Job shops that make switchgear, ventilation and lift panels cut flat sheet into perforated, notched and formed blanks, in small batches that change daily. They need a CNC turret punch press. One operator lays a sheet on it, clamps it, starts the program and takes off the parts. Sheets must not be scratched, and slots and notches come at any angle.

Customers own thick-turret tools, which must fit. Sizes A to D are 207.5 mm long, with guides of 26, 48, 70 and 110 mm and dies of 25.4, 47.6, 88.9 and 125.4 mm, 30.2 mm high. The press works two shifts in a hall with oil mist and metal dust.

We expect to sell 40 a year and want to build each for under €130,000. We build machine tools. We have fabrication, machining, grinding, sheet-metal, paint and assembly shops, and regular suppliers of castings, forgings, mouldings, gears, heat treatment, and drive, fluid and control equipment.

| Need | Target or limit |
|---|---|
| Round hole, 6 mm mild steel (shear strength 350 MPa) | 40 mm |
| Round hole, 2 mm mild steel | 70 mm |
| Travel in one clamping | at least 2500 x 1250 mm |
| Sheet mass | up to 100 kg |
| Tools on board | at least 24 |
| Angle error between punch and die | at most 0.3° |
| Traverse, each axis | at least 50 m/min |
| Hits, 25 mm pitch, 2 mm sheet | at least 200 a minute |
| Change to any tool | at most 3 s |
| Height of the sheet | 900 to 1050 mm |
| Floor; height | 6.2 x 6 m; 2.5 m |
| Mass | at most 16 t |
| Supply | 400 V, at most 30 kW; air at 6 bar |
| Safety | ISO 12100, IEC 60204-1 |

**Design reasoning**

**What the holes ask for**

A 40 mm hole in 6 mm steel takes π x 40 x 6 x 350 = 264 kN. A 70 mm hole in 2 mm steel takes 154 kN. I design for 300 kN.

The sheet weighs up to 100 kg and a loaded turret well over a tonne, so the sheet moves and the tool stays. The force then has one fixed line through the machine, and I can put steel round that line.

**A frame that doesn't open**

A C-frame gives easy access, but its throat must swallow 1250 mm of sheet. The moment at the root of its arm is at least 307 x 1.25 = 384 kN m, and as it opens it tips the punch against the die.

I close the frame. The window is 3920 mm long, with the ram 1590 mm from one column and 2330 mm from the other. Even as a beam on simple supports the head sees 307 x 1.59 x 2.33 / 3.92 = 290 kN m. Two 50 mm side plates, 710 mm high over the ram, carry that at about 35 MPa. In the bed below, 660 mm high with a port cut through each plate, it is about 46 MPa.

The price aim settles how it is made. A casting 4.9 m long needs a pattern that 40 machines a year barely repay, and grey iron is about half as stiff. So the plates are flame-cut S355, welded, stress-relieved and then machined on the portal mill. Every seat that matters must therefore be reachable from outside or through the window.

**Force within 30 kW**

Pushing 264 kN at 250 mm/s takes 66 kW for an instant. A direct electric ram would have to draw or store that. Oil stores it simply: a 15 kW pack fills a 4 l accumulator between strokes. A servo valve also lets the ram hover with the punch just over the sheet, which a crank can't do.

A 125 mm bore at 250 bar gives 12,272 mm² x 25 MPa = 307 kN. The stroke is 40 mm: 12 mm free, 25 mm to take a new punch 2 mm into its die, and 3 mm for reground punches. Pressure reaches the cover's seal, 141 mm across, so the eight M20 screws share 390 kN, or 49 kN each. The cylinder is turned from a forged ring in 42CrMo4 and honed; the rod is chromed.

**Thirty tools on one circle**

Two tracks would need a smaller disc, but the ram would have to shift between them. One track of 400 mm radius holds twelve A, twelve B, two C and two D stations, and two B stations that turn. Their angles add up to exactly 360°.

The discs are 42CrMo4, cast round foam patterns so that no permanent pattern is needed, then turned and bored. The upper disc runs 22 mm above the dies. A die sits 20.2 mm deep in its holder, so lifted 21 mm it slides out between the discs.

If the lower spindle had to carry the blow, 307 kN at 400 mm would bend a 160 mm shaft to about 305 MPa. Instead the disc runs 0.1 mm above a hardened anvil and settles on it at each stroke. The anvil's ring, 100 to 128 mm across, sees about 61 MPa. A ground shim sets the gap.

One servo turns both discs through a vertical shaft and two 16B chains, 19 teeth to 57. Two motors could part company after a fault; a shaft can't. Chains alone are too loose for punch and die, so an air-driven taper pin locks each disc in a hardened bush at its rim.

At the turning stations a 1:50 worm sits on each disc. Its tongue runs into a motor-driven fork as the station comes under the ram. The worm is self-locking, so the angle holds without current.

**Moving the sheet**

The carriage runs along the frame on two size 35 rails, 2350 mm apart. A 35 N m servo on a screw of 40 mm lead gives 2π x 0.9 x 35 / 0.04 = 4.9 kN. Across it, a welded beam carries the clamp slide. Its screw is 2.8 m long and I estimate that it whirls at 1750 rpm. A lead of 25 mm would need 2000 rpm for 50 m/min, so I take 80 mm, which gives 80 m/min at 1000 rpm.

Three air clamps hold the edge through 10° wedges, at an estimated 2.6 kN each or more. Their lower jaws must pass between the discs, so they are 19 mm high and run 2 mm above the dies. Each clamp floats down with its sheet. Nylon brushes carry the sheet, to spare its surface. On the side tables ball units stand 4 mm below the bristles' tips and take over where a heavy sheet presses them down.

**Made and bought**

Punches are M2 and dies D2, hardened and ground. Sleeves, guides and lock pins are case-hardened 16MnCr5. Most brackets and housings are machined from C45. Hoods, cabinet and console are mostly 2 mm DC01, laser-cut and folded, which needs no tooling at 40 a year. Rails, ball screws, bearings, chains, motors, air cylinders, valves, brushes and electrics are bought.

**Order of building**

The frame comes first, then rails, carriage and Y screw. The turret drive is lowered into the left column. The lower disc, the anvil and the lower lock pin follow, then the upper disc with its pin, the chains and the index drives. Ram and manifold drop in from above. The beam slides sideways through the window with its slide on it; clamps, hoods, tables, cabinet and console finish the machine.

**Check against the brief**

- 40 mm hole in 6 mm: force and stripping to be tested. The springs give a tenth of the punching force in 2 mm steel, but most give less in thick plate. At a tenth this hole needs 26 kN. With the punch's tip back at the plate's underside, I estimate that a C tool's springs pull with 17 kN, and with 20 kN if they were the thicker discs that fit there. So this hole takes a D tool, ground to 40 mm. Its nine discs, 6 mm thick, give 31 kN at that point; ten of 5 mm would give 25 kN. A customer's own tool needs springs as strong. They push back hardest on a punch that is ground 3 mm shorter, with 28 kN when it is 2 mm into the plate; the ram then pushes 264 + 28 = 292 kN of its 307. That leaves 15 kN, or 12 bar, and the tenth is a guess. What the valve and the emptying accumulator take of it has to be worked out before release.
- 70 mm hole in 2 mm: force met; the D punch is 80 mm and needs 176 kN of the ram's 307. Stripping to be tested: at a tenth a 70 mm punch needs 15 kN, and I estimate that the springs give 18 kN.
- Travel: met, 2508 x 1506 mm between the overtravel sensors. The slide backs up only 4 mm before its sensor trips, so the origin pin stands 2500 mm from the ram's line; at 2448 mm the last 48 mm of a 2500 mm sheet would need a shift of the clamps. Two hold-downs pin the sheet when the clamps must shift to free the places that they grip.
- Sheet of 100 kg: grip to be tested, with oily sheets too, since the smooth jaws hold by friction alone. At a friction of 0.1 on both faces the three clamps hold 3 x 2 x 0.1 x 2.6 = 1.6 kN; a step at 3.1 m/s² takes 0.3 kN.
- No scratches: to be tested. The brushes are soft, but the balls are steel. Teeth in the clamps would mark the edge that they grip, so the upper jaws have smooth pads. A 6 mm sheet tilts a jaw by 1.9°, and a flat pad would then bear on its rear edge; these are crowned to a radius of 45 mm, and their ends are eased with a stone. At 3 kN on 54 mm the crown presses with about 210 MPa at most, and mild steel that yields at 235 MPa starts to dent at about 390 MPa.
- Customers' tools: the seats have the given diameters; to be tested with their tools.
- Tools: met, room for 30. The press leaves with 21 stations loaded. The other nine have their seats, but a tool there needs a lifter spring too, so six A and three B springs come in a box with the press.
- Angle error: to be tested; I estimate 0.2°.
- Traverse: met, 1500 rpm x 40 mm = 60 m/min and 1000 rpm x 80 mm = 80 m/min, against 50.
- 200 hits a minute: to be tested. A 25 mm step in 180 ms takes 3.1 m/s², or 4.9 kN for 1.6 t, and leaves 120 ms for the ram. The Y servo's rated torque gives no more than that; friction and the turning screw come on top, so its peak torque must be checked first. At full force the oil pack limits the rate to about the same figure.
- Tool change: to be tested. Half a turn takes 1 s at 30 rpm, plus ramps and pins.
- Sheet height: met, 970 mm at the dies.
- Floor and height: missed with the cabinet's door open for service, when the length is about 6.4 m; met with the doors shut, 5.53 x 5.29 m and 2.21 m. Two equal leaves would bring the open length to 6.4 - 0.44 = 5.96 m. I still have to work out how they seal against oil mist where they meet, how the main switch holds both shut, and where the fan and air outlet go, which sit in the middle of the door. The oil pack and light barriers stand apart and need their own room. Does the buyer's limit include them?
- Mass: estimated at 14 t, to be weighed.
- Supply: not shown. The motors are rated at 15 + 5.5 + 3 + 2.5 + 2 x 0.8 = 27.6 kW; losses and the control could take that past 30 kW, so I must work out which run together. All air devices are sized for 6 bar.
- Safety: to be tested. The hood doors stay locked until the turret stands, and two monitored valves shut off the oil. The risk assessment to ISO 12100 and the electrical checks of IEC 60204-1 are still to be done.
- Two shifts, oil mist and dust: not shown. The cabinet has a gasket, but a fan blows hall air through it; its filtering, and the life of welds, rails and screws, have yet to be worked out.
- Cost: not costed; hours and purchases must be added up against €130,000. Welded plate, one fixed ram, folded sheet and catalogue drives serve it.

Two more weaknesses stay open. A side thrust of 3 kN, as in nibbling, moves a punch by an estimated 0.05 mm; I need to compare that with the die gaps for thin sheet. The lower jaws also comb through the top 2 mm of the bristles, which will wear there; how often the panels need changing isn't known yet.

The model below doesn't have the cabinet's two leaves yet. Next, before release: settle the floor question with the buyer, work out the leaves and the other points left open above, then run all the tests named there, with stripping, grip and safety first.

design.py (build123d, millimetres) builds the pieces and their assembly, and ends with product, the parts list, where each made piece names the folder of its shop programs. Part 1 of 9:

FILE: design.py
"""CNC turret punch press, 300 kN, closed frame, 30 stations, sheet 2500 x 1500.

x runs along the frame (the machine's Y axis), y across it (the machine's X axis). Pieces that occur once are built in the
coordinates of their module; repeated ones about their own axis or seat.
"""
import math
from collections import namedtuple
from functools import cache
from itertools import accumulate

from build123d import *


UP, DOWN, LEFT, RIGHT, NEAR, FAR = (0, 0, 1), (0, 0, -1), (-1, 0, 0), (1, 0, 0), (0, -1, 0), (0, 1, 0)
SIDES = (-1, 1)
SHEET = 2  # covers, console, cabinet, cart
PRESS, RUN, CLOSE = 0.03, 0.05, 0.03  # interference, running play and the play of ground fits, on the diameter
DRILL_ANGLE, ROOT_R = 118, 0.5  # ROOT_R: in the inside corners of hardened pieces
SMALL_DOWEL, LARGE_DOWEL = (10, 40), (12, 80)  # ISO 2338
TOOLING_HOLE, TOOLING_PITCH = 9, 60  # two screws hold a wide piece on the mill's plate

# Frame
FRAME_X, FRAME_Y, FRAME_Z, CROWN_R, SIDE_PLATE = 2450, 325, (15, 2200), 250, 50
INNER_Y = FRAME_Y - SIDE_PLATE
WINDOW_X, WINDOW_R, BED_Z, THROAT_Z, THROAT_X = 1960, 400, 675, 1330, 15
HEAD_Z, HEAD_X = 1490, -300
BED_T, HEAD_T, THROAT_T, WEB_T, RIB_T, RIB_H = 40, 60, 25, 30, 20, 575
WEB_X, WEB_Z = (-2320, 2380), (60, 1950)  # inner faces of the column webs
BED_RIBS, HEAD_RIBS, THROAT_RIBS = (-1680, -770, -455, -285, 1730), (-1700, -570, -190), (30, 1540)
PLATE_HOLES = ((95, 1505, 290), (45, 1260, 110), (50, 1275, 1600), (10, 1960, 165), (8, -710, 2050))  # diameter, x, z
END_COVERS, END_COVER_Y = ((130, 1245), (1535, 1950)), FRAME_Y - SIDE_PLATE / 2
TOP_COVER_X, COVER_Y = FRAME_X - CROWN_R, (10 - FRAME_Y, FRAME_Y - 10)
CROWN_CENTRE, CROWN_ARC, CROWN_SCREWS = (TOP_COVER_X, FRAME_Z[1] - CROWN_R), (0.5, 89.5), (6, 84)
FOOT_X, FOOT_W, FOOT_L, FOOT_T, FOOT_RIB_X, JACK_Y, ANCHOR_D = (1728, -1680), 275, 575, 45, 112, -340, 40
SHELF_X, SHELF_L, SHELF_Y, SHELF_T, SHELF_RIBS = 755, 2510, 1210, 35, (-480, 265, 1165, 1995)
CHUTE_W, CHUTE_L, CHUTE_SLOPE, CHUTE_TOP, CHUTE_PORT, CHUTE_T, SERVICE_T = 120, 600, 30, (48, 624), (380, 510), 3, 5
CHUTE_WALL = (50, 12)  # its height, and what is left of it under the bed
HOSE_WAY, HOSE_WAY_D, DUCT_Z, DUCT, DUCT_T = (-2050, 180), 110, 1830, (200, 120), 5

# Turret, tools and ram
PASS_Z, FEED_GAP, RAM_X, TRACK_R = 970, 22, -370, 400
TURRET_X = RAM_X - TRACK_R
DISC_T, UPPER_R, LOWER_R, REGISTER_R, REGISTER_H, HOLDER_W = 90, 500, 485, 315, 5, 146
UPPER_Z, LOWER_Z = PASS_Z + FEED_GAP, 790  # undersides of the discs
UPPER_TOP, LOWER_TOP = UPPER_Z + DISC_T, LOWER_Z + DISC_T
Size = namedtuple("Size", "arc guide die sleeve body point shank head spring_bore slug key tommy bolt_angle holder_r")
TOOLS = {  # thick-turret tooling: guides and dies have that standard's diameters
    "A": Size(7.8, 26, 25.4, 38, 15.9, 10, 12, 40, 20, 16, 5, 4, 3.9, 440), "B": Size(10.7, 48, 47.6, 60, 31.75, 25, 24, 50, 25.4, 35, 6, 8, 5.35, 446),
    "C": Size(17.5, 70, 88.9, 84, 54, 45, 40, 80, 41, 54, 12, 10, 5.5, 476), "D": Size(23, 110, 125.4, 126, 92, 80, 50, 100, 51, 92, 12, 12, 7.4, 476)}
Coil = namedtuple("Coil", "mean wire turns free")
LIFTERS = {"A": Coil(32, 3, 5, 58), "B": Coil(54, 4.5, 4, 60), "C": Coil(78, 6, 3, 63), "D": Coil(119.5, 7.5, 2, 70)}  # its tool's weight closes each to 55, well under the striker
STRIPPER_COILS, STRIPPER_DISCS = {"A": (7, 7)}, {"B": (21, 2.5), "C": (13, 4), "D": (9, 6)}  # turns or discs, and their thickness
STRIPPER_FREE = {"A": 76, "B": 81.9, "C": 80.6, "D": 73.8}  # each strips with a tenth of its tool's force in 2 mm steel, and D also a hole of 40 in 6 mm; in 6.35 plate the die spring closes 17%
COLLAR_T, SPANNER_HOLE, SCREW_WAY_D = {"A": 4, "B": 4, "C": 4, "D": 5}, (6, 7), 20
INDEX_ARC, STATION_RUN = 28.5, "IBBBAAADAAACBBB" * 2  # I: a B tool in an index holder
ARCS = [INDEX_ARC if s == "I" else TOOLS[s].arc for s in STATION_RUN]
STATIONS = [(s, end - arc / 2 - INDEX_ARC / 2) for s, arc, end in zip(STATION_RUN, ARCS, accumulate(ARCS))]
SPARE_ARC = (190, 300)  # the A and B stations between these angles stand empty
DIES_A_HOLDER = {"A": 3, "B": 3, "C": 1, "D": 1}
TOOL_L, DIE_H, SLEEVE_H, GUIDE_H, FLANGE_T, HEAD_H = 207.5, 30.2, 56, 117, 6, 13
TIP_Z, GUIDE_TOP, HOLDER_TOP = UPPER_Z + 1, UPPER_Z + GUIDE_H, PASS_Z - 10  # a die lifted 21 slides out between the discs
TOOL_TOP, STRUCK_H = TIP_Z + TOOL_L, 2  # the punch's end stands over its head and takes the blow
PUNCH_HEAD_Z = (TOOL_TOP - STRUCK_H - HEAD_H, TOOL_TOP - STRUCK_H)
SLEEVE_FLANGE_Z, DIE_Z = UPPER_Z + SLEEVE_H - 4, PASS_Z - DIE_H
POINT_L, SHEAR_ANGLE, STRIPPER_T, STRIPPER_GAP, DIE_GAP, DIE_LAND, SQUARE_POINT = 20, 2.5, 5, 0.5, 0.3, 6, 20  # DIE_GAP suits 2 mm steel
TOOL_THREAD, KEYWAY_DEPTH, GUIDE_KEY_Z, DIE_KEY, DIE_KEY_Z, DIE_SCREW_Z = 1.5, 3.5, UPPER_Z + 40, 5, PASS_Z - 16, PASS_Z - 21
TOMMY_Z, KEY_PLAY = GUIDE_TOP - 22, 0.02  # KEY_PLAY: of the keys in the index stations
RAM_STROKE, TOOL_STROKE, REGRIND, PUNCH_KEYWAY_Z = 40, 28, 3, GUIDE_KEY_Z + 14  # the end of the stroke is kept for punches that are ground shorter
STRIKER_Z = TOOL_TOP + RAM_STROKE - TOOL_STROKE
RAM_BORE, RAM_ROD, BARREL_D, RAM_END_Z, BARREL_Z, PISTON_Z = 125, 90, 200, 1260, 1330, (1530, 1590)
MANIFOLD_W, MANIFOLD_Y, MANIFOLD_Z, RAM_BOLT_CIRCLE = 290, 260, (1610, 1730), 250
VALVE_F1, TEE_X, GALLERY_Z, ROD_PORT_Y, HEAD_PORT_Y, GAUGE_Y = (-50.8, 230), 110, (1650, 1690), 84, 35, 100
NG16 = {"T": (18.3, 14.3), "P": (50, 14.3), "A": (34.1, 55.6), "B": (65.9, 55.6)}  # ISO 4401 size 07
PORTS = {k: (VALVE_F1[0] + u, VALVE_F1[1] - v) for k, (u, v) in NG16.items()}
SPINDLE_D, SPINDLE_L, HUB_D, HUB_S, BEARING_S, SPROCKET_S = 160, {"lower": 185, "upper": 470}, 340, 31, 37, 44  # from the mounting face
SPINDLE_FLANGE, SPINDLE_CIRCLE, SPINDLE_PILOT, SPINDLE_SHOULDER, HUB_SEAT, HUB_BORE, BEARING_W, SPROCKET_BORE = (260, {"lower": 14, "upper": 25}), 220, 80, 176, 240, 226, 38, 276  # bearing 6032
CHAIN_PITCH, CHAIN_ROLLER, TOOTH_W, WHEEL_TEETH, PINION_TEETH = 25.4, 15.88, 16, 57, 19  # chain 16B
ANVIL_BORE, ANVIL_D, ANVIL_FLANGE, ANVIL_GAP, SHIM_T = 96, 132, (180, 28), 0.1, 5
CHAIN_Z = (BED_Z + SPROCKET_S + TOOTH_W / 2, HEAD_Z - SPROCKET_S - TOOTH_W / 2)
DRIVE_PLATE_Z, RISER_T, PILLOW_Z, DRIVE_SHAFT_D, DRIVE_SHAFT_Z = (780, 1600), 47, (830, 1330), 40, (700, 1512)
COUPLING_D, COUPLING_HUB, COUPLING_GAP, COUPLING_KEY, KEYSEAT_DEPTH, HUB_KEYWAY = 105, 56, 28, (12, 50, 8), 5, 3.3  # jaw coupling 48; key DIN 6885: width, length, height
TAKE_UP, DRIVE_PLATE_T, DRIVE_PLATE_SINK, DRIVE_SCREW_Z = 20, 20, 10, (930, 1230)  # the drive plate stands off its web on jack screws, and is drawn toward it to tighten the chains
DRIVE_PLATE_X = (WEB_X[0] + TAKE_UP, WEB_X[0] + TAKE_UP + DRIVE_PLATE_T)
PILLOW_X = DRIVE_PLATE_X[1] + RISER_T
DRIVE_X = PILLOW_X + 49.2  # UCP 208
PIN_GAP, PIN_STROKE, PIN_GUIDE_L, PIN_D, RIM_BUSH, PIN_BUSH = 6, 25, 120, 30, (20, 30, 20), (36, 60)  # rim bush DIN 179: bore, outside, length
PIN_BOSS, PIN_ROOT, PIN_FOOT, PIN_FOOT_PITCH = 70, 180, (250, 25), 214  # widths of the shot pin's bracket
INDEX_D, WORM_Y, WORM_H, WORM_RATIO, INDEX_FACE_X, TONGUE_R = 76, 63, 22, 50, -268, 482
INDEX_BUSH = {"upper": (INDEX_D, 88), "lower": (50, 60)}  # bore, outside; the die sleeve's collar bears over the disc's solid face
DETENT_X, DETENT, DETENT_BALL, DETENT_HOLE, DETENT_PROUD = -66, (8, 16), 4.5, 3, 1.5  # holds a worm's tongue level between visits to the ram
FORK_SLOT, FORK_LAND, FORK_FLARE = 5.3, 12, 20  # its mouths take a tongue that stands 15 degrees off
WORM_MODULE, WORM_D, WORM_L, WORM_NECK, WORM_JOURNAL, WORM_SPAN, PRESSURE_ANGLE = 2, 25.7, 40, 19.5, 14, 70, 20
WORM_BACKLASH = 0.03  # set by sliding the housing toward its wheel before it is screwed down
WORM_BEARING, WORM_SHOULDER = (15, 32, 9), 26  # two bearings 7002 face to face
ADJUSTER_THREAD, ADJUSTER_L, ADJUSTER_HOLES = (35, 1.5), (4, 13), (4, 24, 5)  # lengths: nose, overall; holes: size, circle, depth
WORM_ANGLE = math.degrees(math.asin(WORM_MODULE / WORM_D))  # under 5 degrees: the wheel can't turn the worm
WORM_LEAD = math.pi * WORM_MODULE / math.cos(math.radians(WORM_ANGLE))
WHEEL_Z, WHEEL_KEY, TONGUE = (10, 2 * WORM_H - 10), (6, 20, 3.5), (5, 15)  # key: width, length, depth in the sleeve
INDEX_CABLE_HOLE, WHEEL_ROOM, FORK_BORE, FORK_SLOT_X, GEARBOX_SPIGOT = (60, (RAM_X - 30, -215)), 107, (12, 11), -16, 130
TENSIONER_X, GUARD_X, GUARD_Y, GUARD_Z = -1700, (-1840, -500), 250, 1410
HOLD_X, HOLD_Y, HOLD_Z, HOLD_STROKE, HOLD_POST_Z, HOLD_FLANGE = -270, 228, 1100, 30, 1236, (90, 15)
HOLD_TRAVEL, HOLD_PLATE_LEAD_IN = HOLD_STROKE - 2, 2  # the pad meets the bare plate before the piston meets its cap
SAFETY_X, SAFETY_BLOCK, SAFETY_PORT_Z, RAM_GREASE_Z = -1100, (200, 240, 130), 80, 1390

# Carriage (Y axis), beam and slide (X axis)
Rail = namedtuple("Rail", "w h hole sink pitch top block_w block_l holes clear screw")
RAIL_35 = Rail(34, 29, 9, 14, 80, 48, 100, 110, (82, 62), 7.5, 10)  # flange blocks
RAIL_30 = Rail(28, 26, 9, 14, 80, 45, 60, 98, (40, 40), 6, 8)  # square blocks
Y_RANGE, X_RANGE = (-55, 1475), (-10, 2510)  # between the shock absorbers: 1500 and 2500 of work, and an overrun at each end
Y_RAIL_Y, Y_RAIL_HOLES, Y_BLOCKS, WEDGE_PITCH, WEDGES = 1175, 31, (1715, 1100), 146, 17
SHELF_EDGE_Y = (RAIL_35.w / 2 - Y_RAIL_Y, 40 - Y_RAIL_Y)
CAR_Z = BED_Z + RAIL_35.top
CAR_X, WING_Y, CAR_WEB_Z, CAR_TOP_Z, CROSS_X, CAR_TOP_X = (1030, 1820), (535, 1225), (CAR_Z + 15, 888), 908, (1500, 1727), 1300
WING_X, WING_WEB_Y, WING_WEB_T, WING_TIES, WING_DECK_T = -330, (550, Y_RAIL_Y), 10, (-300, 500), 4
CROSS_T, BACK_Y = (12, 25), 70
KEY_HOLE, GREASE_HOLE, WEB_HOLE, WEB_HOLES_Y, WEB_HOLE_Z = 20, 10, 60, (430, 760), 830  # for the block screws, grease lines, cables and hoses
BEAM_X, BEAM_Y, BEAM_Z, BEAM_WEB_T, BEAM_GAP, BEAM_PAD_T, RAIL_EDGE = (1455, 1620), 2447, (1007, 1204), 20, (1042, 1174), 20, 4
BEAM_MID_Z, BEAM_DOWEL_X = sum(BEAM_GAP) / 2, 1530  # dowels
X_RAIL_Z, X_RAIL_Y, X_RAIL_HOLES = (BEAM_GAP[0] - 15, BEAM_GAP[1] + 15), -50, 46
SLIDE_BACK = BEAM_X[0] - RAIL_30.top
SLIDE_X, SLIDE_Y, SLIDE_ENDS, SLIDE_Z, X_BLOCK_SPAN = SLIDE_BACK - 24, -1300, (-2400, -100), (996, 1220), 1000
LIMIT_Y, LIMIT_Z = SLIDE_ENDS[0] - 4, 1097  # an end of the slide covers an overtravel sensor's face 6 before its absorber touches
DOVETAIL_Z, DOVETAIL_H, DOVETAIL_ANGLE, DOVETAIL_PLAY = (1062, 1092), 12, 60, 0.05
Feed = namedtuple("Feed", "d lead length base width motor shaft spigot circle motor_screw motor_l nut flange nut_l nut_circle end_bearings")
Y_AXIS = Feed(40, 40, 1925, 125, 180, 180, (35, 79), 114.3, 200, 12, 270, 63, 93, 110, 78, 1)  # servo 180, ball nut 40
X_AXIS = Feed(50, 80, 2832, 70, 130, 130, (22, 58), 110, 145, 8, 270, 75, 110, 130, 93, 2)  # servo 130; 1000 rpm, and it whirls at 1750
Y_SCREW_END, X_SCREW_END, X_NUT_Y = 1915, 1340, -1267
Absorber = namedtuple("Absorber", "d length proud button flats")  # proud: from the face that it is screwed into, to its button
Y_ABSORBER, X_ABSORBER, ABSORBER_STROKE, ABSORBER_PITCH, ABSORBER_THREAD_L = Absorber(33, 140, 70, 25, 41), Absorber(25, 135, 50, 22, 30), 25, 1.5, 50
Y_STOP, Y_STOP_Y, Y_STOP_Z, X_STOP, X_STOP_X, X_STOP_Z = (70, ABSORBER_THREAD_L), 135, CAR_Z + 7, (40, 30, 38), 1468, 40  # the blocks that take their force
SCREW_BEARING, BEARING_SHOULDER, CAP_D, CAP_T, COUPLING_ROOM, END_HOUSING = (30, 62, 16), 54, 90, 12, 70, (130, 24, 6)  # end housing: width, length without its bearings, shoulder
CAP_SPIGOT, CAP_GAP = 2, 0.4  # the cap bears on the outer rings only, and stands off its housing by more than their tolerance
Y_SCREW_Z, X_SCREW_X = BED_Z + Y_AXIS.base, BEAM_X[1] - BEAM_WEB_T - X_AXIS.base
COWL = ((1622, 1256), (1665, 1256), (1820, 1103), (1820, CAR_TOP_Z))  # section of the orange covers
TRAY_X, TRAY_Y, TRAY_TOP, TRAY_LIP, LID_RIM = (SLIDE_X, 1545), (-2450, -300), 1272, 22, 10
TROUGH_X, TROUGH_Y, TROUGH_TOP = 1452, (-1850, 2440), 1260
TROUGH_WAY, CLAMP_HOSE = (700, 1238), 75  # holes for cables: y, z; beside each clamp
CHANNEL_X, CHANNEL, CHANNEL_IN, CHANNEL_OUT = 1570, (22, 14), (720, 800), (1730, 1810)  # the X motor's cable runs under the trough, from one slot to the other
HOSE_GROMMET, CABLE_GROMMET = (10.5, 14), (18, 26)  # bore, hole
Y_SENSOR, Y_SENSOR_GAP, Y_DOG_D, Y_DOG_LEAD = (1770, 900), 3, 12, 12  # it meets a dog so far before each absorber
BRUSH_Z, JAW_Z = PASS_Z + 4, PASS_Z + 2  # the lower jaws comb through the bristles' tips, so that their noses lie under the sheet
JAW_T, JAW_LIP, JAW_W, JAW_RIB_Z, JAW_TIP, JAW_PIVOT = 4, 2.5, 54, 991, -314, (-120, 985)
JAW_GRIP_X, JAW_PAD, JAW_CROWN = -302.5, 6.2, 45  # the smooth pad's length, and the radius of its crown
CLAMP_Y, CLAMP_L, CLAMP_W, CLAMP_Z, WEDGE_X = (-2330, -1400, -400), 135, 90, (JAW_Z + JAW_T, 1110), -59
CLAMP_STROKE, CLAMP_TRAVEL = 30, 22  # the rest of the stroke follows the jaws as they spring
CLAMP_BASE_T, FLOAT_PIVOT, FLOAT_PIN, FLOAT_SCREW, FLOAT_SCREW_AT, FLOAT_GAP, FLOAT_SPRING_L = 24, (-12, 982), 10, (8, 40, 13), (32, 1075), 1.5, 25  # screw: shoulder, length, head

# Air cylinders
Air = namedtuple("Air", "bore square holes spigot rod thread nose body")
AIR_40, AIR_50 = Air(40, 54, 38, 35, 16, (12, 24), 30, 105), Air(50, 64, 46.5, 40, 20, (16, 32), 37, 106)  # ISO 15552
COMPACT_50, COMPACT_63 = Air(50, 64, 46.5, 0, 16, (10, 16), 14, 50), Air(63, 75, 56.5, 0, 16, (12, 16), 8, 49)  # ISO 21287
ROD_PITCH = {AIR_40: 1.25, AIR_50: 1.5, COMPACT_63: 1.25}

# Cable carriers
LINK_PITCH, LINK_W, LINK_H, CHEEK_T, CHEEK_L, LINK_PIN, LINK_BAR = 70, 50, 28, 3, 55, 8, (16, 3)
DOG_D, DOG_R, DOG_ANGLE, LANES, COMB_PITCH = 4, 9, 30, (-14.5, -6.5, 3.5, 14.5), 9
END_X, END_CHEEK_L, END_FOOT_T, END_HOLES, COMB = (15, 75), 40, 5, (27, 47), (3, 12)  # the end brackets, from their pins
TOW_BAR, TOW_PLATE_T = (135, 20, 6), 5
Y_CARRIER_Y, Y_CARRIER_PINS, X_CARRIER_PINS = 430, (650, 1360), (1040, -210)  # the fixed pin, then the towed one

# Tables
DECK_Z, PANEL_T, TUFT_D, TUFT_PITCH = 950, 10, 11, 35
TABLE_X, TABLE_Y, FASCIA_Z = (-1750, 1580), (1240, 2640), (840, 865, 960)
FASCIA_PLUG, FASCIA_PLUG_AT, FASCIA_HOLE, FASCIA_HOLES = (22.5, 32), (-1355, 895), 5, (-1625, 0)  # plug: hole, head; places from the fascia's middle
TABLE_L, TABLE_W, TABLE_MID_X, TABLE_MID_Y = TABLE_X[1] - TABLE_X[0], TABLE_Y[1] - TABLE_Y[0], sum(TABLE_X) / 2, sum(TABLE_Y) / 2
LEG_X, LEG_Y, LEG, LEG_Z, FOOT_RIM, JOIST = (-1350, -75, 1200), (1410, 2190), 80, (80, 830), 3, 40
BRUSH_END, TABLE_PANEL, WING_PANEL, CENTRE_PANEL, JOIST_PITCH = 1265, (1504, 697), (1594, 690), (1486, 530), 376
JOIST_X = [BRUSH_END - JOIST_PITCH * (k + 0.5) for k in range(8)]
BALL_Y = [TABLE_PANEL[1] * k / 4 for k in (-3, 1)]
CENTRE_X, CENTRE_Y, CENTRE_DECK_T, CENTRE_TUBE, POST_X, POST_Y = (-283, 1950), 530, 6, 50, (-150, 1925), 200
ORIGIN_PIN, ORIGIN_STROKE, ORIGIN_D, ORIGIN_BAR, ORIGIN_VENT = (JOIST_X[0] - 70, -2515), 20, 30, 70, 8  # its flank stands 2500 from the ram's line
TURRET_WAY_R, DIE_WAY_X = LOWER_R + 7, (TURRET_X - 170, TURRET_X + 170)  # the tables close round the lower disc, but for the way by which dies are changed
REAR_X, REAR_Y, REAR_DECK_T, REAR_POST_X = (-1950, DIE_WAY_X[0]), 520, 8, (-1880, -1420)
TURRET_DECK_R, TURRET_DECK_T, DISC_EYE_CIRCLE, CLAMP_SENSOR = REGISTER_R - 3, 4, 440, (1330, 0)

# Hoods
HOOD_Y, HOOD_TOP, HOOD_X, HOOD_SEAM_X, HOOD_END_X, HOOD_PEAK_X, HOOD_KINK_Z = 525, 1670, -2440, -1094, -272, -5, 1190
SLOT_Z, SLOT_X, SKIRT_Z, SKIRT_END_X = (937, 1000), -1985, 410, -520
HOOD_LINE = ((-HOOD_Y, SLOT_Z[0]), (-HOOD_Y, 1290), (-475, 1560), (-410, HOOD_TOP), (-FRAME_Y, HOOD_TOP))
SKIRT_LINE = ((-FRAME_Y, SKIRT_Z), (-HOOD_Y + 30, SKIRT_Z), (-HOOD_Y, SKIRT_Z + 30), (-HOOD_Y, SLOT_Z[0]))
HATCH_X, HATCH_RISE, HOOD_RAIL, HOOD_RAIL_L = (-2395, -2055), 152, (30, 20), 1260
HINGE_RAIL_X, GRIP_X, GRIP = (HOOD_SEAM_X + 10, HOOD_PEAK_X - 95), (-1950, -1110), (70, 20)
PANE_X, PANE_SHAPE = [-1452 + 408 * k for k in range(3)], ((0, 1163, 4), (308, 1163, 4), (255, 1063, 4), (26, 1085, 12))
HANDLE_X, HANDLE_Z, HANDLE_SPAN = -685, 1032, 132
HINGE_R, DOOR_SWING, HOOD_SWING, HATCH_SWING = 6, 100, 113.6, 180  # a hood door opens as far as its gas spring reaches
KNUCKLE_R, HINGE_GAP, HOOD_HINGE_L, HATCH_HINGE_L, HATCH_Z = 4, 4.5, 900, 300, 900  # continuous hinges
STAY_X, STAY_TOP, STAY_FOOT, STAY_STROKE = -1060, (FRAME_Y + 60, 1576), (HOOD_Y - SHEET - 23, 1270), 150
INTERLOCK, KEY_GAP, KEY_T, KEY_LUG_T, KEY_BOLT = (80, 60, 30), 5, 10, 12, (10, 30)  # the switch locks the bolt of each door's key until the turret stands
PARTITION_X, PARTITION_Z, PARTITION_GAP, PARTITION_SLOTS = -2020, (445, 1640), 3, ((-360, (1386, 1500)), (-385, (1010, 1060)))  # slots: y, z
FENCE_Z, FENCE_FLANGE = (BED_Z + 19, SLOT_Z[0]), 25  # the lines on the bed pass under the lower turret's guard
FENCE_START, FENCE_CORNER = (SKIRT_END_X, FENCE_FLANGE + SHEET - HOOD_Y), (POST_X[0] - CENTRE_TUBE / 2, -290)

# Cabinet, console, pedal, cart
CAB_X, CAB_Y, CAB_Z, PLINTH_Z, DOOR_T, DOOR_GAP, CAB_PLATE_X, MOUNTING_T = (-3016, -2610), 440, (300, 1995), 140, 20, 4, -2640, 3
GASKET_T, LOCK, LOCK_SPINDLE, LOCK_REACH, LOCK_GRIP = 6, (40, 64, 8, 4, 22), 16, 55, DOOR_T + DOOR_GAP + SHEET  # the locks squeeze the gaskets by a third; lock: cut-out, rim, face, depth
CAB_SIDE_X, CAB_RETURN, CAB_FLOOR_Z, CAB_BASE_T, GASKET_W = (CAB_X[0] + 5, CAB_X[1] - 45), 30, CAB_Z[0] + 20, 6, 16
DESK_INLET, PEDAL_INLET, CABLE_RAIL_Y = (-370, 180), (-350, 245), -415  # y, z on the plinth's back
MAINS_INLET, BARRIER_INLETS, SOCKET_NECK, CONNECTOR_WAY = (300, 220), ((150, 220), (200, 220)), 22, (52, 35)
DIN_Z, DRIVE_Z, DRIVE_Y, DRIVE_H = (520, 1330, 1560), 900, (-220, -110, 0, 110, 220), 330
Device = namedtuple("Device", "rail w h depth places")
DEVICES = {"terminals": Device(0, 560, 56, 48, [0]), "control": Device(1, 240, 120, 110, [180]), "relay": Device(1, 45, 100, 115, [-10]), "supply": Device(1, 85, 125, 125, [-150]),
           "protector": Device(1, 60, 90, 115, [-70]), "breaker": Device(2, 54, 85, 75, [200]), "branch": Device(2, 54, 85, 75, [30, 85, 140]), "small": Device(2, 54, 85, 75, [260, -165]),
           "contactor": Device(2, 55, 85, 105, [-35, -100]), "switch": Device(2, 54, 90, 65, [-250]), "barrier": Device(1, 45, 100, 115, [36])}
DESK_X, DESK_Z, DESK_FLOOR_T, DESK_RETURN = (-2690, -2150), 70, 4, 25
DESK_LINE = ((-2350, DESK_Z), (-2350, 915), (-2107, 995), (-1946, 1282), (-1780, 1282))
DESK_MID_X, DESK_FRONT, DESK_BACK, DESK_TOP = sum(DESK_X) / 2, DESK_LINE[0][0], DESK_LINE[-1][0], DESK_LINE[-1][1]
DESK_FAN, DESK_GLAND, DESK_HANDLE, DESK_STOP = (-1880, 1120), (-1815, 115), (-2130, 945), (105, -70)
STOP_BOX, STOP_BOX_Z = 72, (4, 44, 64)  # on the pedal's post: base, seam, top
PEDAL_AT, PEDAL_POST_Y, PEDAL_POST_L, PEDAL_LEAN = (-1915, -2190), 150, 690, 21
CART_X, CART_Y, CART_Z, CART_BAR = (-600, -120), (-1160, -440), (100, 295), (60, 10)
Castor = namedtuple("Castor", "wheel height stem spread")
CASTORS = {"cabinet": Castor(100, PLINTH_Z, (12, 15), (300, 760)), "console": Castor(54, DESK_Z, (10, 12), (460, 500)), "cart": Castor(75, CART_Z[0] - CART_BAR[1], (10, 9), (400, 620))}

# Fastenings: where each screw's head bears, its axis pointing out of the work
Bolts = namedtuple("Bolts", "kind d length places")
CAP, BUTTON, FLUSH, GRUB = "ISO4762", "ISO7380", "ISO10642", "ISO4026"
CLEARANCE = {4: 4.5, 5: 5.5, 6: 6.6, 8: 9, 10: 11, 12: 13.5, 16: 17.5, 20: 22}
PITCH = {4: 0.7, 5: 0.8, 6: 1, 8: 1.25, 10: 1.5, 12: 1.75, 16: 2, 20: 2.5, 24: 3, 30: 3.5}
CAP_HEAD = {4: 7, 5: 8.5, 6: 10, 8: 13, 10: 16, 12: 18, 16: 24, 20: 30, 30: 45}


def aim(point, way, across=None):
    """The place at point whose z axis runs along way."""
    return Location(Plane(origin=point, z_dir=way, x_dir=across))


def bolts(kind, d, length, way, points):
    return Bolts(kind, d, length, [aim(p, way) for p in points])


def carried(b, *mounts):
    """The same screws on each of mounts."""
    return b._replace(places=[m * p for m in mounts for p in b.places])


def ring(circle, count, z, start=0):
    return [(*polar(circle / 2, start + 360 * k / count), z) for k in range(count)]


def polar(r, angle):
    return r * math.cos(math.radians(angle)), r * math.sin(math.radians(angle))


def row(count, pitch, middle=0):
    return [middle + pitch * (k - (count - 1) / 2) for k in range(count)]


def corners(across, along, z):
    return [(u, v, z) for u in row(2, across) for v in row(2, along)]


def about(middle, size):
    return middle - size / 2, middle + size / 2


def angles(*kinds):
    return [a for s, a in STATIONS if s in kinds]


# Seats of the modules and of repeated units
HERE = Location()
FLIP = Rot(180, 0, 0)
TURRET, RAM = Pos(TURRET_X, 0, 0), Pos(RAM_X, 0, 0)
FEET = [Pos(x, s * FRAME_Y, 0) * Rot(0, 0, 90 + 90 * s) for x in FOOT_X for s in SIDES]
SHELVES = [Pos(SHELF_X, 0, 0) * Rot(0, 0, 90 + 90 * s) for s in SIDES]
CROWNS = [Rot(0, 0, a) for a in (0, 180)]
SPINDLES = {"lower": Pos(TURRET_X, 0, BED_Z), "upper": Pos(TURRET_X, 0, HEAD_Z) * FLIP}
INDEX_SEATS = [TURRET * Rot(0, 0, a) * Pos(TRACK_R, 0, z) for z in (UPPER_TOP, LOWER_TOP) for a in angles("I")]
INDEX_DRIVES = [Pos(INDEX_FACE_X, WORM_Y, UPPER_TOP + WORM_H), Pos(INDEX_FACE_X, WORM_Y, LOWER_TOP + WORM_H) * FLIP]
PIN_SEATS = {"upper": Pos(TURRET_X - UPPER_R - PIN_GAP, 0, UPPER_Z + DISC_T / 2), "lower": Pos(TURRET_X - LOWER_R - PIN_GAP, 0, LOWER_Z + DISC_T / 2) * FLIP}
PIN_REACH = {"upper": HEAD_Z - UPPER_Z - DISC_T / 2, "lower": LOWER_Z + DISC_T / 2 - BED_Z}
PIN_CYLINDER = aim((-PIN_GUIDE_L, 0, 0), RIGHT, FAR)
HOLD_SEATS = [Pos(HOLD_X, s * HOLD_Y, HOLD_Z) for s in SIDES]
PILLOWS = [aim((DRIVE_X, 0, z), UP, FAR) for z in PILLOW_Z]
TURRET_MOTOR = Pos(DRIVE_X, 0, DRIVE_PLATE_Z[1] + 20) * FLIP
Y_RAILS = [aim((SHELF_X, s * Y_RAIL_Y, BED_Z), UP, FAR) for s in SIDES]
Y_BLOCK_SEATS = [aim((x, s * Y_RAIL_Y, BED_Z), UP, FAR) for s in SIDES for x in Y_BLOCKS]
X_RAILS = [aim((BEAM_X[0], X_RAIL_Y, z), LEFT, UP) for z in X_RAIL_Z]
X_BLOCK_SEATS = [aim((BEAM_X[0], y, z), LEFT, UP) for z in X_RAIL_Z for y in row(2, X_BLOCK_SPAN, SLIDE_Y)]
Y_SCREW, X_SCREW = aim((Y_SCREW_END, 0, Y_SCREW_Z), RIGHT, FAR), aim((X_SCREW_X, X_SCREW_END, BEAM_MID_Z), FAR, DOWN)
Y_NUT, X_NUT = Y_SCREW * Pos(0, 0, CROSS_X[1] - Y_SCREW_END), X_SCREW * Pos(0, 0, X_NUT_Y - X_SCREW_END)
WINGS = [Pos(0, s * sum(WING_Y) / 2, 0) for s in SIDES]
Y_STOPS = [aim((x - end - way[0] * Y_ABSORBER.proud, s * Y_STOP_Y, Y_STOP_Z), way, UP) for x, end, way in zip((CAR_X[1], CROSS_X[0]), Y_RANGE, (LEFT, RIGHT)) for s in SIDES]
X_ABSORBERS = [aim((X_STOP_X, X_NUT_Y - X_AXIS.nut_l * (s < 0), BEAM_MID_Z + s * X_STOP_Z), (0, s, 0), UP) for s in SIDES]
X_STOPS = [Pos(BEAM_X[0] + X_STOP[0] / 2, q.position.Y + end + s * (X_ABSORBER.proud + X_STOP[1] / 2), z - s * X_STOP[2] / 2) for q, end, z, s in zip(X_ABSORBERS, X_RANGE, BEAM_GAP, SIDES)]
LIMITS = [Pos(0, 0, LIMIT_Z) * turn for turn in (HERE, FLIP)]
SAFETY_SEAT, RAM_GREASE_PORT = Pos(SAFETY_X, 0, HEAD_Z + HEAD_T), aim((2 - BARREL_D / 2, 0, RAM_GREASE_Z), LEFT)
DISC_EYES = [q[:2] for q in ring(DISC_EYE_CIRCLE, 3, 0, 30)]
POSTS, REAR_POSTS = ([(x, s * POST_Y) for x in xs for s in SIDES] for xs in (POST_X, REAR_POST_X))
CLAMP_DISTRIBUTOR = aim((SLIDE_X + 16, -650, SLIDE_Z[1] + SHEET), UP, FAR)  # in the tray
WING_W, BEAM_DOWELS = WING_Y[1] - WING_Y[0], [w * Pos(BEAM_DOWEL_X, 0, BEAM_Z[0] - BEAM_PAD_T) for w in WINGS]
CLAMPS = [Pos(SLIDE_X, y, 0) for y in CLAMP_Y]
CLAMP_CYLINDER = Pos(WEDGE_X, 0, CLAMP_Z[1]) * FLIP
Carrier = namedtuple("Carrier", "axis radius links tow ends seat")  # from the fixed pin, x runs along the carrier and z into its bend
Y_CARRIER = Carrier("y", 90, 16, Y_CARRIER_PINS[0] - Y_CARRIER_PINS[1], ("frame", "carriage"), aim((Y_CARRIER_PINS[0], Y_CARRIER_Y, BED_Z + LINK_H / 2), UP, LEFT))
X_CARRIER = Carrier("x", 70, 22, X_CARRIER_PINS[1] - X_CARRIER_PINS[0], ("carriage", "slide"),
                    aim((BEAM_X[1] - SHEET - TOW_BAR[2] - LINK_H / 2, X_CARRIER_PINS[0], SLIDE_Z[1] + SHEET + TOW_BAR[1] / 2), LEFT, FAR))  # on its side in the trough
CARRIERS = (Y_CARRIER, X_CARRIER)
FIXED_ENDS = [c.seat * Rot(0, 0, 180) for c in CARRIERS]
TOWED_ENDS = [c.seat * Pos(c.tow, 0, 2 * c.radius) * Rot(0, 180, 0) for c in CARRIERS]
TABLES = [Pos(0, s * TABLE_MID_Y, 0) for s in SIDES]
JOISTS = [t * Pos(x, 0, 0) * Rot(0, 0, 180 * (k % 2)) for t in TABLES for k, x in enumerate(JOIST_X)]
LEGS = [Pos(x, s * y, 0) for s in SIDES for x in LEG_X for y in LEG_Y]
TIES = [Pos(x + LEG / 2, s * SHELF_Y, BED_Z - 25) * Rot(90 + 90 * s, 0, 0) for s in SIDES for x in LEG_X[1:]]
FASCIAS = [Pos(TABLE_MID_X, s * TABLE_Y[1], 0) * Rot(0, 0, 90 + 90 * s) for s in SIDES]
END_FASCIAS = [Pos(x, s * TABLE_MID_Y, 0) * Rot(0, 0, a) for s in SIDES for x, a in zip(TABLE_X, (-90, 90))]
WING_PANELS = [w * Pos(BRUSH_END - WING_PANEL[0] / 2, 0, DECK_Z) for w in WINGS]
CENTRE_PANELS = [Pos(BRUSH_END - CENTRE_PANEL[0] / 2, s * CENTRE_PANEL[1] / 2, DECK_Z) for s in SIDES]
CORNER_PANELS = [TURRET * Rot(0, 0, a) for a in (-90, 0)]
ORIGIN_SEAT = Pos(*ORIGIN_PIN, DECK_Z - ORIGIN_BAR)
CONNECTOR = aim((CAB_X[1], *PEDAL_INLET), RIGHT, FAR)
FENCES, FENCE_RUN = [Pos(0, 0, sum(FENCE_Z) / 2) * turn for turn in (HERE, FLIP)], (Vector(FENCE_CORNER) - Vector(FENCE_START)).normalized()
PEDAL = Pos(*PEDAL_AT, 0)
PEDAL_POST = Pos(0, PEDAL_POST_Y, 5) * Rot(PEDAL_LEAN, 0, 0)


def pitch_radius(teeth):
    return CHAIN_PITCH / 2 / math.sin(math.pi / teeth)


CHAIN_SLANT = math.degrees(math.asin((pitch_radius(WHEEL_TEETH) - pitch_radius(PINION_TEETH)) / (TURRET_X - DRIVE_X)))
TENSIONERS = [seat * Rot(0, 0, CHAIN_SLANT) * Pos(TENSIONER_X - TURRET_X, pitch_radius(WHEEL_TEETH), 0) for seat in SPINDLES.values()]


def on_fence(back):
    """The place on the lower turret's guard that lies so far back from its corner."""
    return tuple(Vector(FENCE_CORNER) - FENCE_RUN * back)[:2]


def on_fold(line, k, x=0, along=0):
    """A place on the k-th flat of a line that is folded along x, so far from the flat's start; z points out of the sheet."""
    (y0, z0), (y1, z1) = line[k:k + 2]
    run = Vector(0, y1 - y0, z1 - z0).normalized()
    return aim(Vector(x, y0, z0) + run * along, Vector(0, -run.Z, run.Y), RIGHT)


SCREEN, KEYBOARD, OPERATOR_PANEL = on_fold(DESK_LINE, 2, DESK_MID_X - 102, 165), on_fold(DESK_LINE, 2, DESK_MID_X + 147, 165), on_fold(DESK_LINE, 1, DESK_MID_X, 135)

END_COVER_BOLTS = [bolts(BUTTON, 6, 12, RIGHT, [(FRAME_X + SHEET, s * END_COVER_Y, z) for s in SIDES for z in row(n, (z1 - z0 - 30) / (n - 1), (z0 + z1) / 2)]) for (z0, z1), n in zip(END_COVERS, (3, 2))]
CROWN_BOLTS = Bolts(BUTTON, 6, 12, [Pos(TOP_COVER_X, s * END_COVER_Y, FRAME_Z[1] - CROWN_R) * Rot(0, a, 0) * Pos(0, 0, CROWN_R + SHEET) for s in SIDES for a in CROWN_SCREWS])
TOP_COVER_BOLTS = bolts(BUTTON, 6, 12, UP, [(x, s * END_COVER_Y, FRAME_Z[1] + SHEET) for s in SIDES for x in row(3, 1050, TOP_COVER_X / 2)])
JACK_BOLT, STEADY_BOLT = bolts(CAP, 30, 100, UP, [(0, JACK_Y, FRAME_Z[0] + 100)]), bolts(CAP, 16, 80, UP, [(-42, JACK_Y - 45, FRAME_Z[0] + 80)])
SERVICE_BOLTS = bolts(BUTTON, 6, 12, FAR, [(RAM_X + u, FRAME_Y + SERVICE_T, sum(CHUTE_PORT) / 2) for u in row(2, CHUTE_W + 40)])
SPINDLE_BOLTS = {"lower": bolts(CAP, 16, 40, UP, ring(SPINDLE_CIRCLE, 6, SPINDLE_FLANGE[1]["lower"], 30)), "upper": bolts(CAP, 16, 80, DOWN, ring(SPINDLE_CIRCLE, 6, -HEAD_T, 30))}
SPINDLE_DOWELS = [(u, 0) for u in row(2, SPINDLE_CIRCLE)]  # set after the discs are aligned
SPINDLE_CAP_BOLTS = bolts(CAP, 12, 35, UP, ring(110, 3, 7))
SPROCKET_BOLTS = bolts(CAP, 12, 35, DOWN, ring((SPROCKET_BORE + HUB_D) / 2, 4, SPROCKET_S, 45))
HOLDER_BOLTS = {k: bolts(CAP, 12, 45, UP, [(*polar(r, s * t.bolt_angle), LOWER_TOP + 25) for r, s in zip((REGISTER_R + 20, t.holder_r - 18), SIDES)]) for k, t in TOOLS.items()}
DIE_SCREWS = {k: bolts(GRUB, 8, 12, RIGHT, [((t.die - CLOSE) / 2 + 12, 0, DIE_SCREW_Z)]) for k, t in TOOLS.items()}
HOLDER_DOWELS = {k: (t.holder_r - 18, -t.bolt_angle) for k, t in TOOLS.items()}  # radius, angle; bored in one set-up with the die seats
HEAD_LOCKS = {k: bolts(GRUB, 6, 6, RIGHT, [(t.shank / 2 + 6, 0, sum(PUNCH_HEAD_Z) / 2)]) for k, t in TOOLS.items()}
SAFETY_BOLTS = bolts(CAP, 10, 35, UP, corners(SAFETY_BLOCK[0] + 24, SAFETY_BLOCK[1] - 90, 15))
TENSIONER_BOLTS = bolts(CAP, 8, 25, UP, [(u, 40, 8) for u in row(2, 100)])
GUARD_BOLTS = bolts(BUTTON, 6, 12, DOWN, [(x, -GUARD_Y - 15, HEAD_Z - SHEET) for x in row(2, 900, sum(GUARD_X) / 2)])
INDEX_BOLTS = bolts(CAP, 8, 40, UP, [(*q, 25) for q in ((-58, -52), (48, -52), (-62, 28))])
INDEX_MOTOR_BOLTS = bolts(CAP, 5, 20, FAR, [(27 + u, 42, v) for u, v, _ in corners(36, 36, 0)])
INDEX_FOOT_BOLTS = [bolts(CAP, 10, 35, DOWN, [(27 + u, 62, h - 15) for u in row(2, 32)]) for h in (HEAD_Z - UPPER_TOP - WORM_H, LOWER_TOP + WORM_H - BED_Z)]
FORK_SCREW = bolts(GRUB, 4, 5, UP, [(-6.5, 0, 10.5)])
ANVIL_BOLTS = bolts(CAP, 12, 45, UP, corners(110, 110, BED_Z + ANVIL_FLANGE[1]))
PIN_BOLTS = {k: bolts(CAP, 12, 45, DOWN, [(u - PIN_GUIDE_L / 2, v, w) for u, v, w in corners(80, PIN_FOOT_PITCH, h - PIN_FOOT[1])]) for k, h in PIN_REACH.items()}
PIN_DOWELS = {k: [aim((-PIN_GUIDE_L / 2, v, h + LARGE_DOWEL[1] / 2), DOWN) for v in row(2, PIN_FOOT_PITCH)] for k, h in PIN_REACH.items()}  # set with a test bar through both discs
PIN_CYLINDER_BOLTS = bolts(CAP, 6, 35, UP, corners(AIR_40.holes, AIR_40.holes, 20))
HOLD_BOLTS = bolts(CAP, 10, 35, DOWN, [(u, 0, HEAD_Z - HOLD_Z - HOLD_FLANGE[1]) for u in row(2, 66)])
HOLD_CYLINDER_BOLTS = bolts(CAP, 8, 30, UP, corners(AIR_50.holes, AIR_50.holes, HOLD_POST_Z - HOLD_Z + HOLD_FLANGE[1]))
RAM_BOLTS = bolts(CAP, 20, 220, UP, ring(RAM_BOLT_CIRCLE, 8, MANIFOLD_Z[1], 22.5))
VALVE_BOLTS = bolts(CAP, 10, 60, UP, [(VALVE_F1[0] + u, VALVE_F1[1] - v, MANIFOLD_Z[1] + 43) for u in (0, 101.6) for v in (0, 69.9)])
SMALL_VALVE_BOLTS = bolts(CAP, 6, 55, UP, [(VALVE_F1[0] + u, VALVE_F1[1] - v, MANIFOLD_Z[1] + 43) for u, v in ((34.1, -1.6), (50, 71.5))])
DRIVE_PLATE_BOLTS = bolts(CAP, 12, 45, RIGHT, [(DRIVE_PLATE_X[1] - DRIVE_PLATE_SINK, y, z) for y in row(2, 150) for z in DRIVE_SCREW_Z])
DRIVE_JACK_BOLTS = bolts(CAP, 12, 45, RIGHT, [(WEB_X[0] + 45, y, z) for y in row(2, 100) for z in DRIVE_SCREW_Z])
PILLOW_BOLTS = bolts(CAP, 16, 40, NEAR, [(u, 49.2 - 19, 0) for u in row(2, 137)])
TURRET_MOTOR_BOLTS = bolts(CAP, 10, 35, DOWN, ring(165, 4, -15, 45))  # planetary square 142


def rail_bolts(r, count):
    return bolts(CAP, 8, 35, UP, [(0, v, r.h - 12) for v in row(count, r.pitch)])


def housing_bolts(a, width, *stations):
    d, length = (12, 45) if a == Y_AXIS else (8, 40)
    return bolts(CAP, d, length, FAR, [(u, 25 - a.base, z) for u in row(2, width - 2.5 * d) for z in stations])


def end_housing_span(a):
    return -a.length - END_HOUSING[1] - a.end_bearings * SCREW_BEARING[2], -a.length


def compact_bolts(c, stroke, length):
    return bolts(CAP, 6, length, DOWN, ring(c.holes * math.sqrt(2), 2, -c.body - stroke, 45))


def motor_face(a):
    return 111 + a.shaft[1]


def motor_bolts(a):
    return bolts(CAP, a.motor_screw, 30 + 5 * (a.motor_screw > 8), UP, ring(a.circle, 4, motor_face(a) + 14, 45))


def nut_bolts(a):
    return bolts(CAP, 8, 30, UP, [(*polar(a.nut_circle / 2, t + k), 14) for t in (0, 180) for k in row(4, 30)])


Y_RAIL_BOLTS, X_RAIL_BOLTS = rail_bolts(RAIL_35, Y_RAIL_HOLES), rail_bolts(RAIL_30, X_RAIL_HOLES)
Y_BLOCK_BOLTS = bolts(CAP, 10, 25, UP, corners(*RAIL_35.holes, RAIL_35.top + 15))
X_BLOCK_BOLTS = bolts(CAP, 8, 25, UP, corners(*RAIL_30.holes, RAIL_30.top + 15))
WEDGE_SEATS = [Pos(x, 9 - SHELF_Y, BED_Z - 12) for x in row(WEDGES, WEDGE_PITCH)]
WEDGE_BOLT = bolts(CAP, 6, 20, UP, [(0, 0, 10)])
DRIVE_HOUSING_BOLTS = {a: housing_bolts(a, a.width, 22, 125) for a in (Y_AXIS, X_AXIS)}
END_HOUSING_BOLTS = {a: housing_bolts(a, END_HOUSING[0], *row(a.end_bearings, 30, sum(end_housing_span(a)) / 2)) for a in (Y_AXIS, X_AXIS)}
BEARING_CAP_BOLTS = bolts(CAP, 5, 16, DOWN, ring(75, 4, 5.5 - CAP_T, 45))
BEAM_BOLTS = bolts(CAP, 12, 45, DOWN, [(u + BEAM_DOWEL_X, v, w) for u, v, w in corners(80, 480, BEAM_Z[0] - BEAM_PAD_T)])
NUT_BRACKET_BOLTS = bolts(CAP, 10, 35, LEFT, [(SLIDE_X + 11, X_NUT_Y - X_AXIS.nut_l / 2 + v, z) for v in row(2, 90) for z in (1108, 1150)])
COWL_BOLTS = Bolts(BUTTON, 6, 12, [aim((COWL[0][0] + 10, s * WING_W / 2, z), (0, s, 0)) for s in SIDES for z in (1055, 1170, 1240)] + [aim((COWL[-1][0], 0, CAR_TOP_Z + 17), RIGHT)])
CLAMP_VALVE_BOLTS = bolts(CAP, 5, 50, UP, [(1720, v, CAR_TOP_Z + 40) for v in row(2, 160)])
TRAY_BOLTS = bolts(BUTTON, 6, 12, UP, [(SLIDE_X + 14, y, SLIDE_Z[1] + SHEET) for y in row(4, 660, SLIDE_Y - 50)])
LID_BOLTS = bolts(BUTTON, 4, 6, UP, [(TRAY_X[1] - 14, y, TRAY_TOP + SHEET) for y in row(4, 680, sum(TRAY_Y) / 2)])
TROUGH_BOLTS = bolts(BUTTON, 6, 12, UP, [(X_CARRIER.seat.position.X - X_CARRIER.radius, y, BEAM_Z[1] + SHEET) for y in row(4, 1420, sum(TROUGH_Y) / 2)])
LIMIT_BOLTS = bolts(CAP, 5, 16, NEAR, [(1432, -BEAM_Y - 3, z) for z in row(2, 60)])

Y_DOGS = bolts(CAP, Y_DOG_D, 20, UP, [(Y_SENSOR[0] - end - s * (CAP_HEAD[Y_DOG_D] / 2 - Y_DOG_LEAD), Y_SENSOR[1], BED_Z) for end, s in zip(Y_RANGE, SIDES)])
CARRIER_BOLTS = bolts(BUTTON, 5, 10, UP, [(u, 0, END_FOOT_T - LINK_H / 2) for u in END_HOLES])
JAW_BOLTS = bolts(FLUSH, 6, 30, DOWN, [(x, v, JAW_Z) for x in (10 - CLAMP_L, -40) for v in row(2, 73)])
CLAMP_BOLTS, ORIGIN_BOLTS = compact_bolts(COMPACT_63, CLAMP_STROKE, 90), compact_bolts(COMPACT_50, ORIGIN_STROKE, 80)
CLAMP_LOCK = bolts(GRUB, 8, 12, UP, [(-6, 0, DOVETAIL_Z[1] + 12)])
TIE_BOLTS = bolts(CAP, 8, 25, NEAR, [(u, -8, 0) for u in (28, 54)])
SHELF_EDGE_HOLE = bolts(CAP, 8, 16, NEAR, [(1510 - SHELF_X, -SHELF_Y, BED_Z - SHELF_T / 2)])  # it stands empty
END_SHEET_BOLTS = bolts(BUTTON, 6, 12, UP, [(x, v, DECK_Z + 3) for x in (BRUSH_END + 21, TABLE_X[1] - SHEET - JOIST / 2) for v in row(2, 1200)])
PANEL_BOLTS = bolts(FLUSH, 6, 16, UP, corners(32 * TUFT_PITCH, 12 * TUFT_PITCH, PANEL_T))
POST_BOLTS, REAR_POST_BOLTS = (bolts(FLUSH, 8, length, UP, [(*q, DECK_Z) for q in posts]) for length, posts in ((80, POSTS), (30, REAR_POSTS)))
TURRET_PANEL_BOLTS = bolts(FLUSH, 8, 30, UP, [(*q, DECK_Z + PANEL_T) for q in DISC_EYES])
CORNER_PANEL_BOLTS, REAR_PANEL_BOLTS = (bolts(FLUSH, 6, 16, UP, [(i * TUFT_PITCH, j * TUFT_PITCH, DECK_Z + PANEL_T) for i, j in cells])
                                        for cells in (((13, 8), (8, 13)), ((-31, -10), (-31, 10), (-12, -12), (-12, 12))))  # between the tufts, counted from the turret's axis
PARTITION_BOLTS = bolts(BUTTON, 6, 12, NEAR, [(PARTITION_X + 20, -FRAME_Y - SHEET, z) for z in row(3, 520, 1080)])
NOSE_BOLTS, FENCE_BOLTS = (bolts(BUTTON, 4, 6, way, [(*q, z) for z in row(2, 120)])
                           for way, q in ((RIGHT, (SKIRT_END_X + SHEET, FENCE_START[1] - 14)), ((FENCE_RUN.Y, -FENCE_RUN.X, 0), tuple(Vector(on_fence(15)) + FENCE_RUN.cross(Vector(UP)) * SHEET)[:2])))
HOLD_PLATE_BOLTS = bolts(CAP, 8, 16, UP, [(CENTRE_X[0] + 30, y, DECK_Z + 10) for y in row(2, 800)])
HOOD_BOLTS = bolts(BUTTON, 6, 12, UP, [(x, -FRAME_Y - HOOD_RAIL[0] / 2, HOOD_TOP) for x in row(3, 600, (HOOD_X + HOOD_SEAM_X) / 2)])
SKIRT_BOLTS = bolts(BUTTON, 6, 12, DOWN, [(x, -FRAME_Y - HOOD_RAIL[0] / 2, SKIRT_Z) for x in row(3, 600, (HOOD_X + HOOD_SEAM_X) / 2 + 250)])
HANDLE_BOLTS = bolts(BUTTON, 6, 12, DOWN, [(u, 0, -SHEET) for u in row(2, HANDLE_SPAN)])
HANDLES = [aim((HANDLE_X, s * HOOD_Y, HANDLE_Z), (0, s, 0), RIGHT) for s in SIDES] + [aim((DESK_X[1], *DESK_HANDLE), RIGHT, FAR)]
INTERLOCKS = [aim((HOOD_SEAM_X + 260, s * FRAME_Y, HEAD_Z + 60), (0, s, 0), RIGHT) for s in SIDES]
INTERLOCK_KEYS = [q * Pos(0, 0, INTERLOCK[2] + KEY_GAP + KEY_T) * FLIP for q in INTERLOCKS]
AIR_UNIT, GREASER, AIR_VALVES = (aim((x, -FRAME_Y, z), NEAR, RIGHT) for x, z in ((-2290, 1200), (-2130, 1200), (-2130, 1440)))
UNIT_BOLTS = bolts(CAP, 5, 16, UP, [(u, 0, 5) for u in row(2, 100)])  # the foot plate of interlock, air unit, greaser and valves
DUCT_BOLTS = bolts(CAP, 8, 16, LEFT, [(CAB_X[1] - SHEET, u, DUCT_Z + v) for u, v, _ in corners(DUCT[0] + 30, DUCT[1] + 30, 0)])
CAB_SCREW_Z = row(4, 490, sum(CAB_Z) / 2)
CAB_SIDE_BOLTS = bolts(BUTTON, 4, 6, NEAR, [(x, -CAB_Y - SHEET, z) for x in row(2, 310, sum(CAB_SIDE_X) / 2) for z in CAB_SCREW_Z])
CABLE_RAIL_BOLTS = bolts(BUTTON, 4, 6, RIGHT, [(CAB_X[1], CABLE_RAIL_Y, z) for z in CAB_SCREW_Z])
CONNECTOR_BOLTS = bolts(BUTTON, 4, 6, UP, corners(70, 32, 3))  # heavy-duty connector, size 6B
GREASE_BLOCKS = [aim((CROSS_X[1], -1000, 850), RIGHT, FAR), aim((SLIDE_BACK, SLIDE_Y + 250, BEAM_MID_Z + 20), RIGHT, FAR)]  # on the carriage, and on the slide
GREASE_OUTLETS, GREASE_WAY = row(6, 10), (SLIDE_BACK + 10, SLIDE_Y + 150)
GREASE_BOLTS = bolts(CAP, 5, 30, UP, [(u, 0, 20) for u in row(2, 70)])
CAB_PLATE_BOLTS = bolts(CAP, 8, 16, LEFT, [(CAB_PLATE_X - MOUNTING_T, u, 1050 + v) for u, v, _ in corners(720, 1240, 0)])
DIN_RAILS = [aim((CAB_PLATE_X - MOUNTING_T, 0, z), LEFT, NEAR) for z in DIN_Z]
DIN_BOLTS = bolts(BUTTON, 5, 10, UP, [(u, 0, 1) for u in row(2, 660)])
AMPLIFIERS = [aim((CAB_PLATE_X - MOUNTING_T, y, DRIVE_Z), LEFT, NEAR) for y in DRIVE_Y]
AMPLIFIER_BOLTS = bolts(BUTTON, 5, 10, UP, [(0, v, 3) for v in row(2, 360)])
PANEL_STUDS = {w: bolts(BUTTON, 4, 10, DOWN, corners(w - 20, 200, -SHEET)) for w in (290, 196, 480)}
PEDAL_BOLTS = bolts(FLUSH, 6, 16, DOWN, [(0, y, 0) for y in (-100, 40)])


# Features
ADD, CUT, KEEP = Mode.ADD, Mode.SUBTRACT, Mode.INTERSECT
BASED, HUNG = (Align.CENTER, Align.CENTER, Align.MIN), (Align.CENTER, Align.CENTER, Align.MAX)
WAYS = {"X": RIGHT, "Y": FAR, "Z": UP}


def section_plane(axis, at):
    """Sections along X are drawn in (y, z), along Y in (x, z), along Z in (x, y)."""
    return {"X": Plane.YZ.offset(at), "Y": Plane.XZ.offset(-at), "Z": Plane.XY.offset(at)}[axis]


def outline(points, plane=Plane.XY):
    """A polygon; a third number rounds that corner, or chamfers it if it is negative."""
    with BuildSketch(plane) as s:
        Polygon(*[q[:2] for q in points], align=None)
        for u, v, r in (q for q in points if len(q) == 3 and q[2]):
            (fillet if r > 0 else chamfer)(s.vertices().sort_by_distance((u, v, 0))[0], abs(r))
    return s.sketch


def rectangle(u, v, r=0):
    return [(u[0], v[0], r), (u[1], v[0], r), (u[1], v[1], r), (u[0], v[1], r)]


def prism(points, axis, span, mode=ADD):
    extrude(outline(points, section_plane(axis, min(span))), abs(span[1] - span[0]), dir=WAYS[axis], mode=mode)


def block(x, y, z, mode=ADD):
    with Locations(tuple(sum(s) / 2 for s in (x, y, z))):
        Box(*(abs(s[1] - s[0]) for s in (x, y, z)), mode=mode)
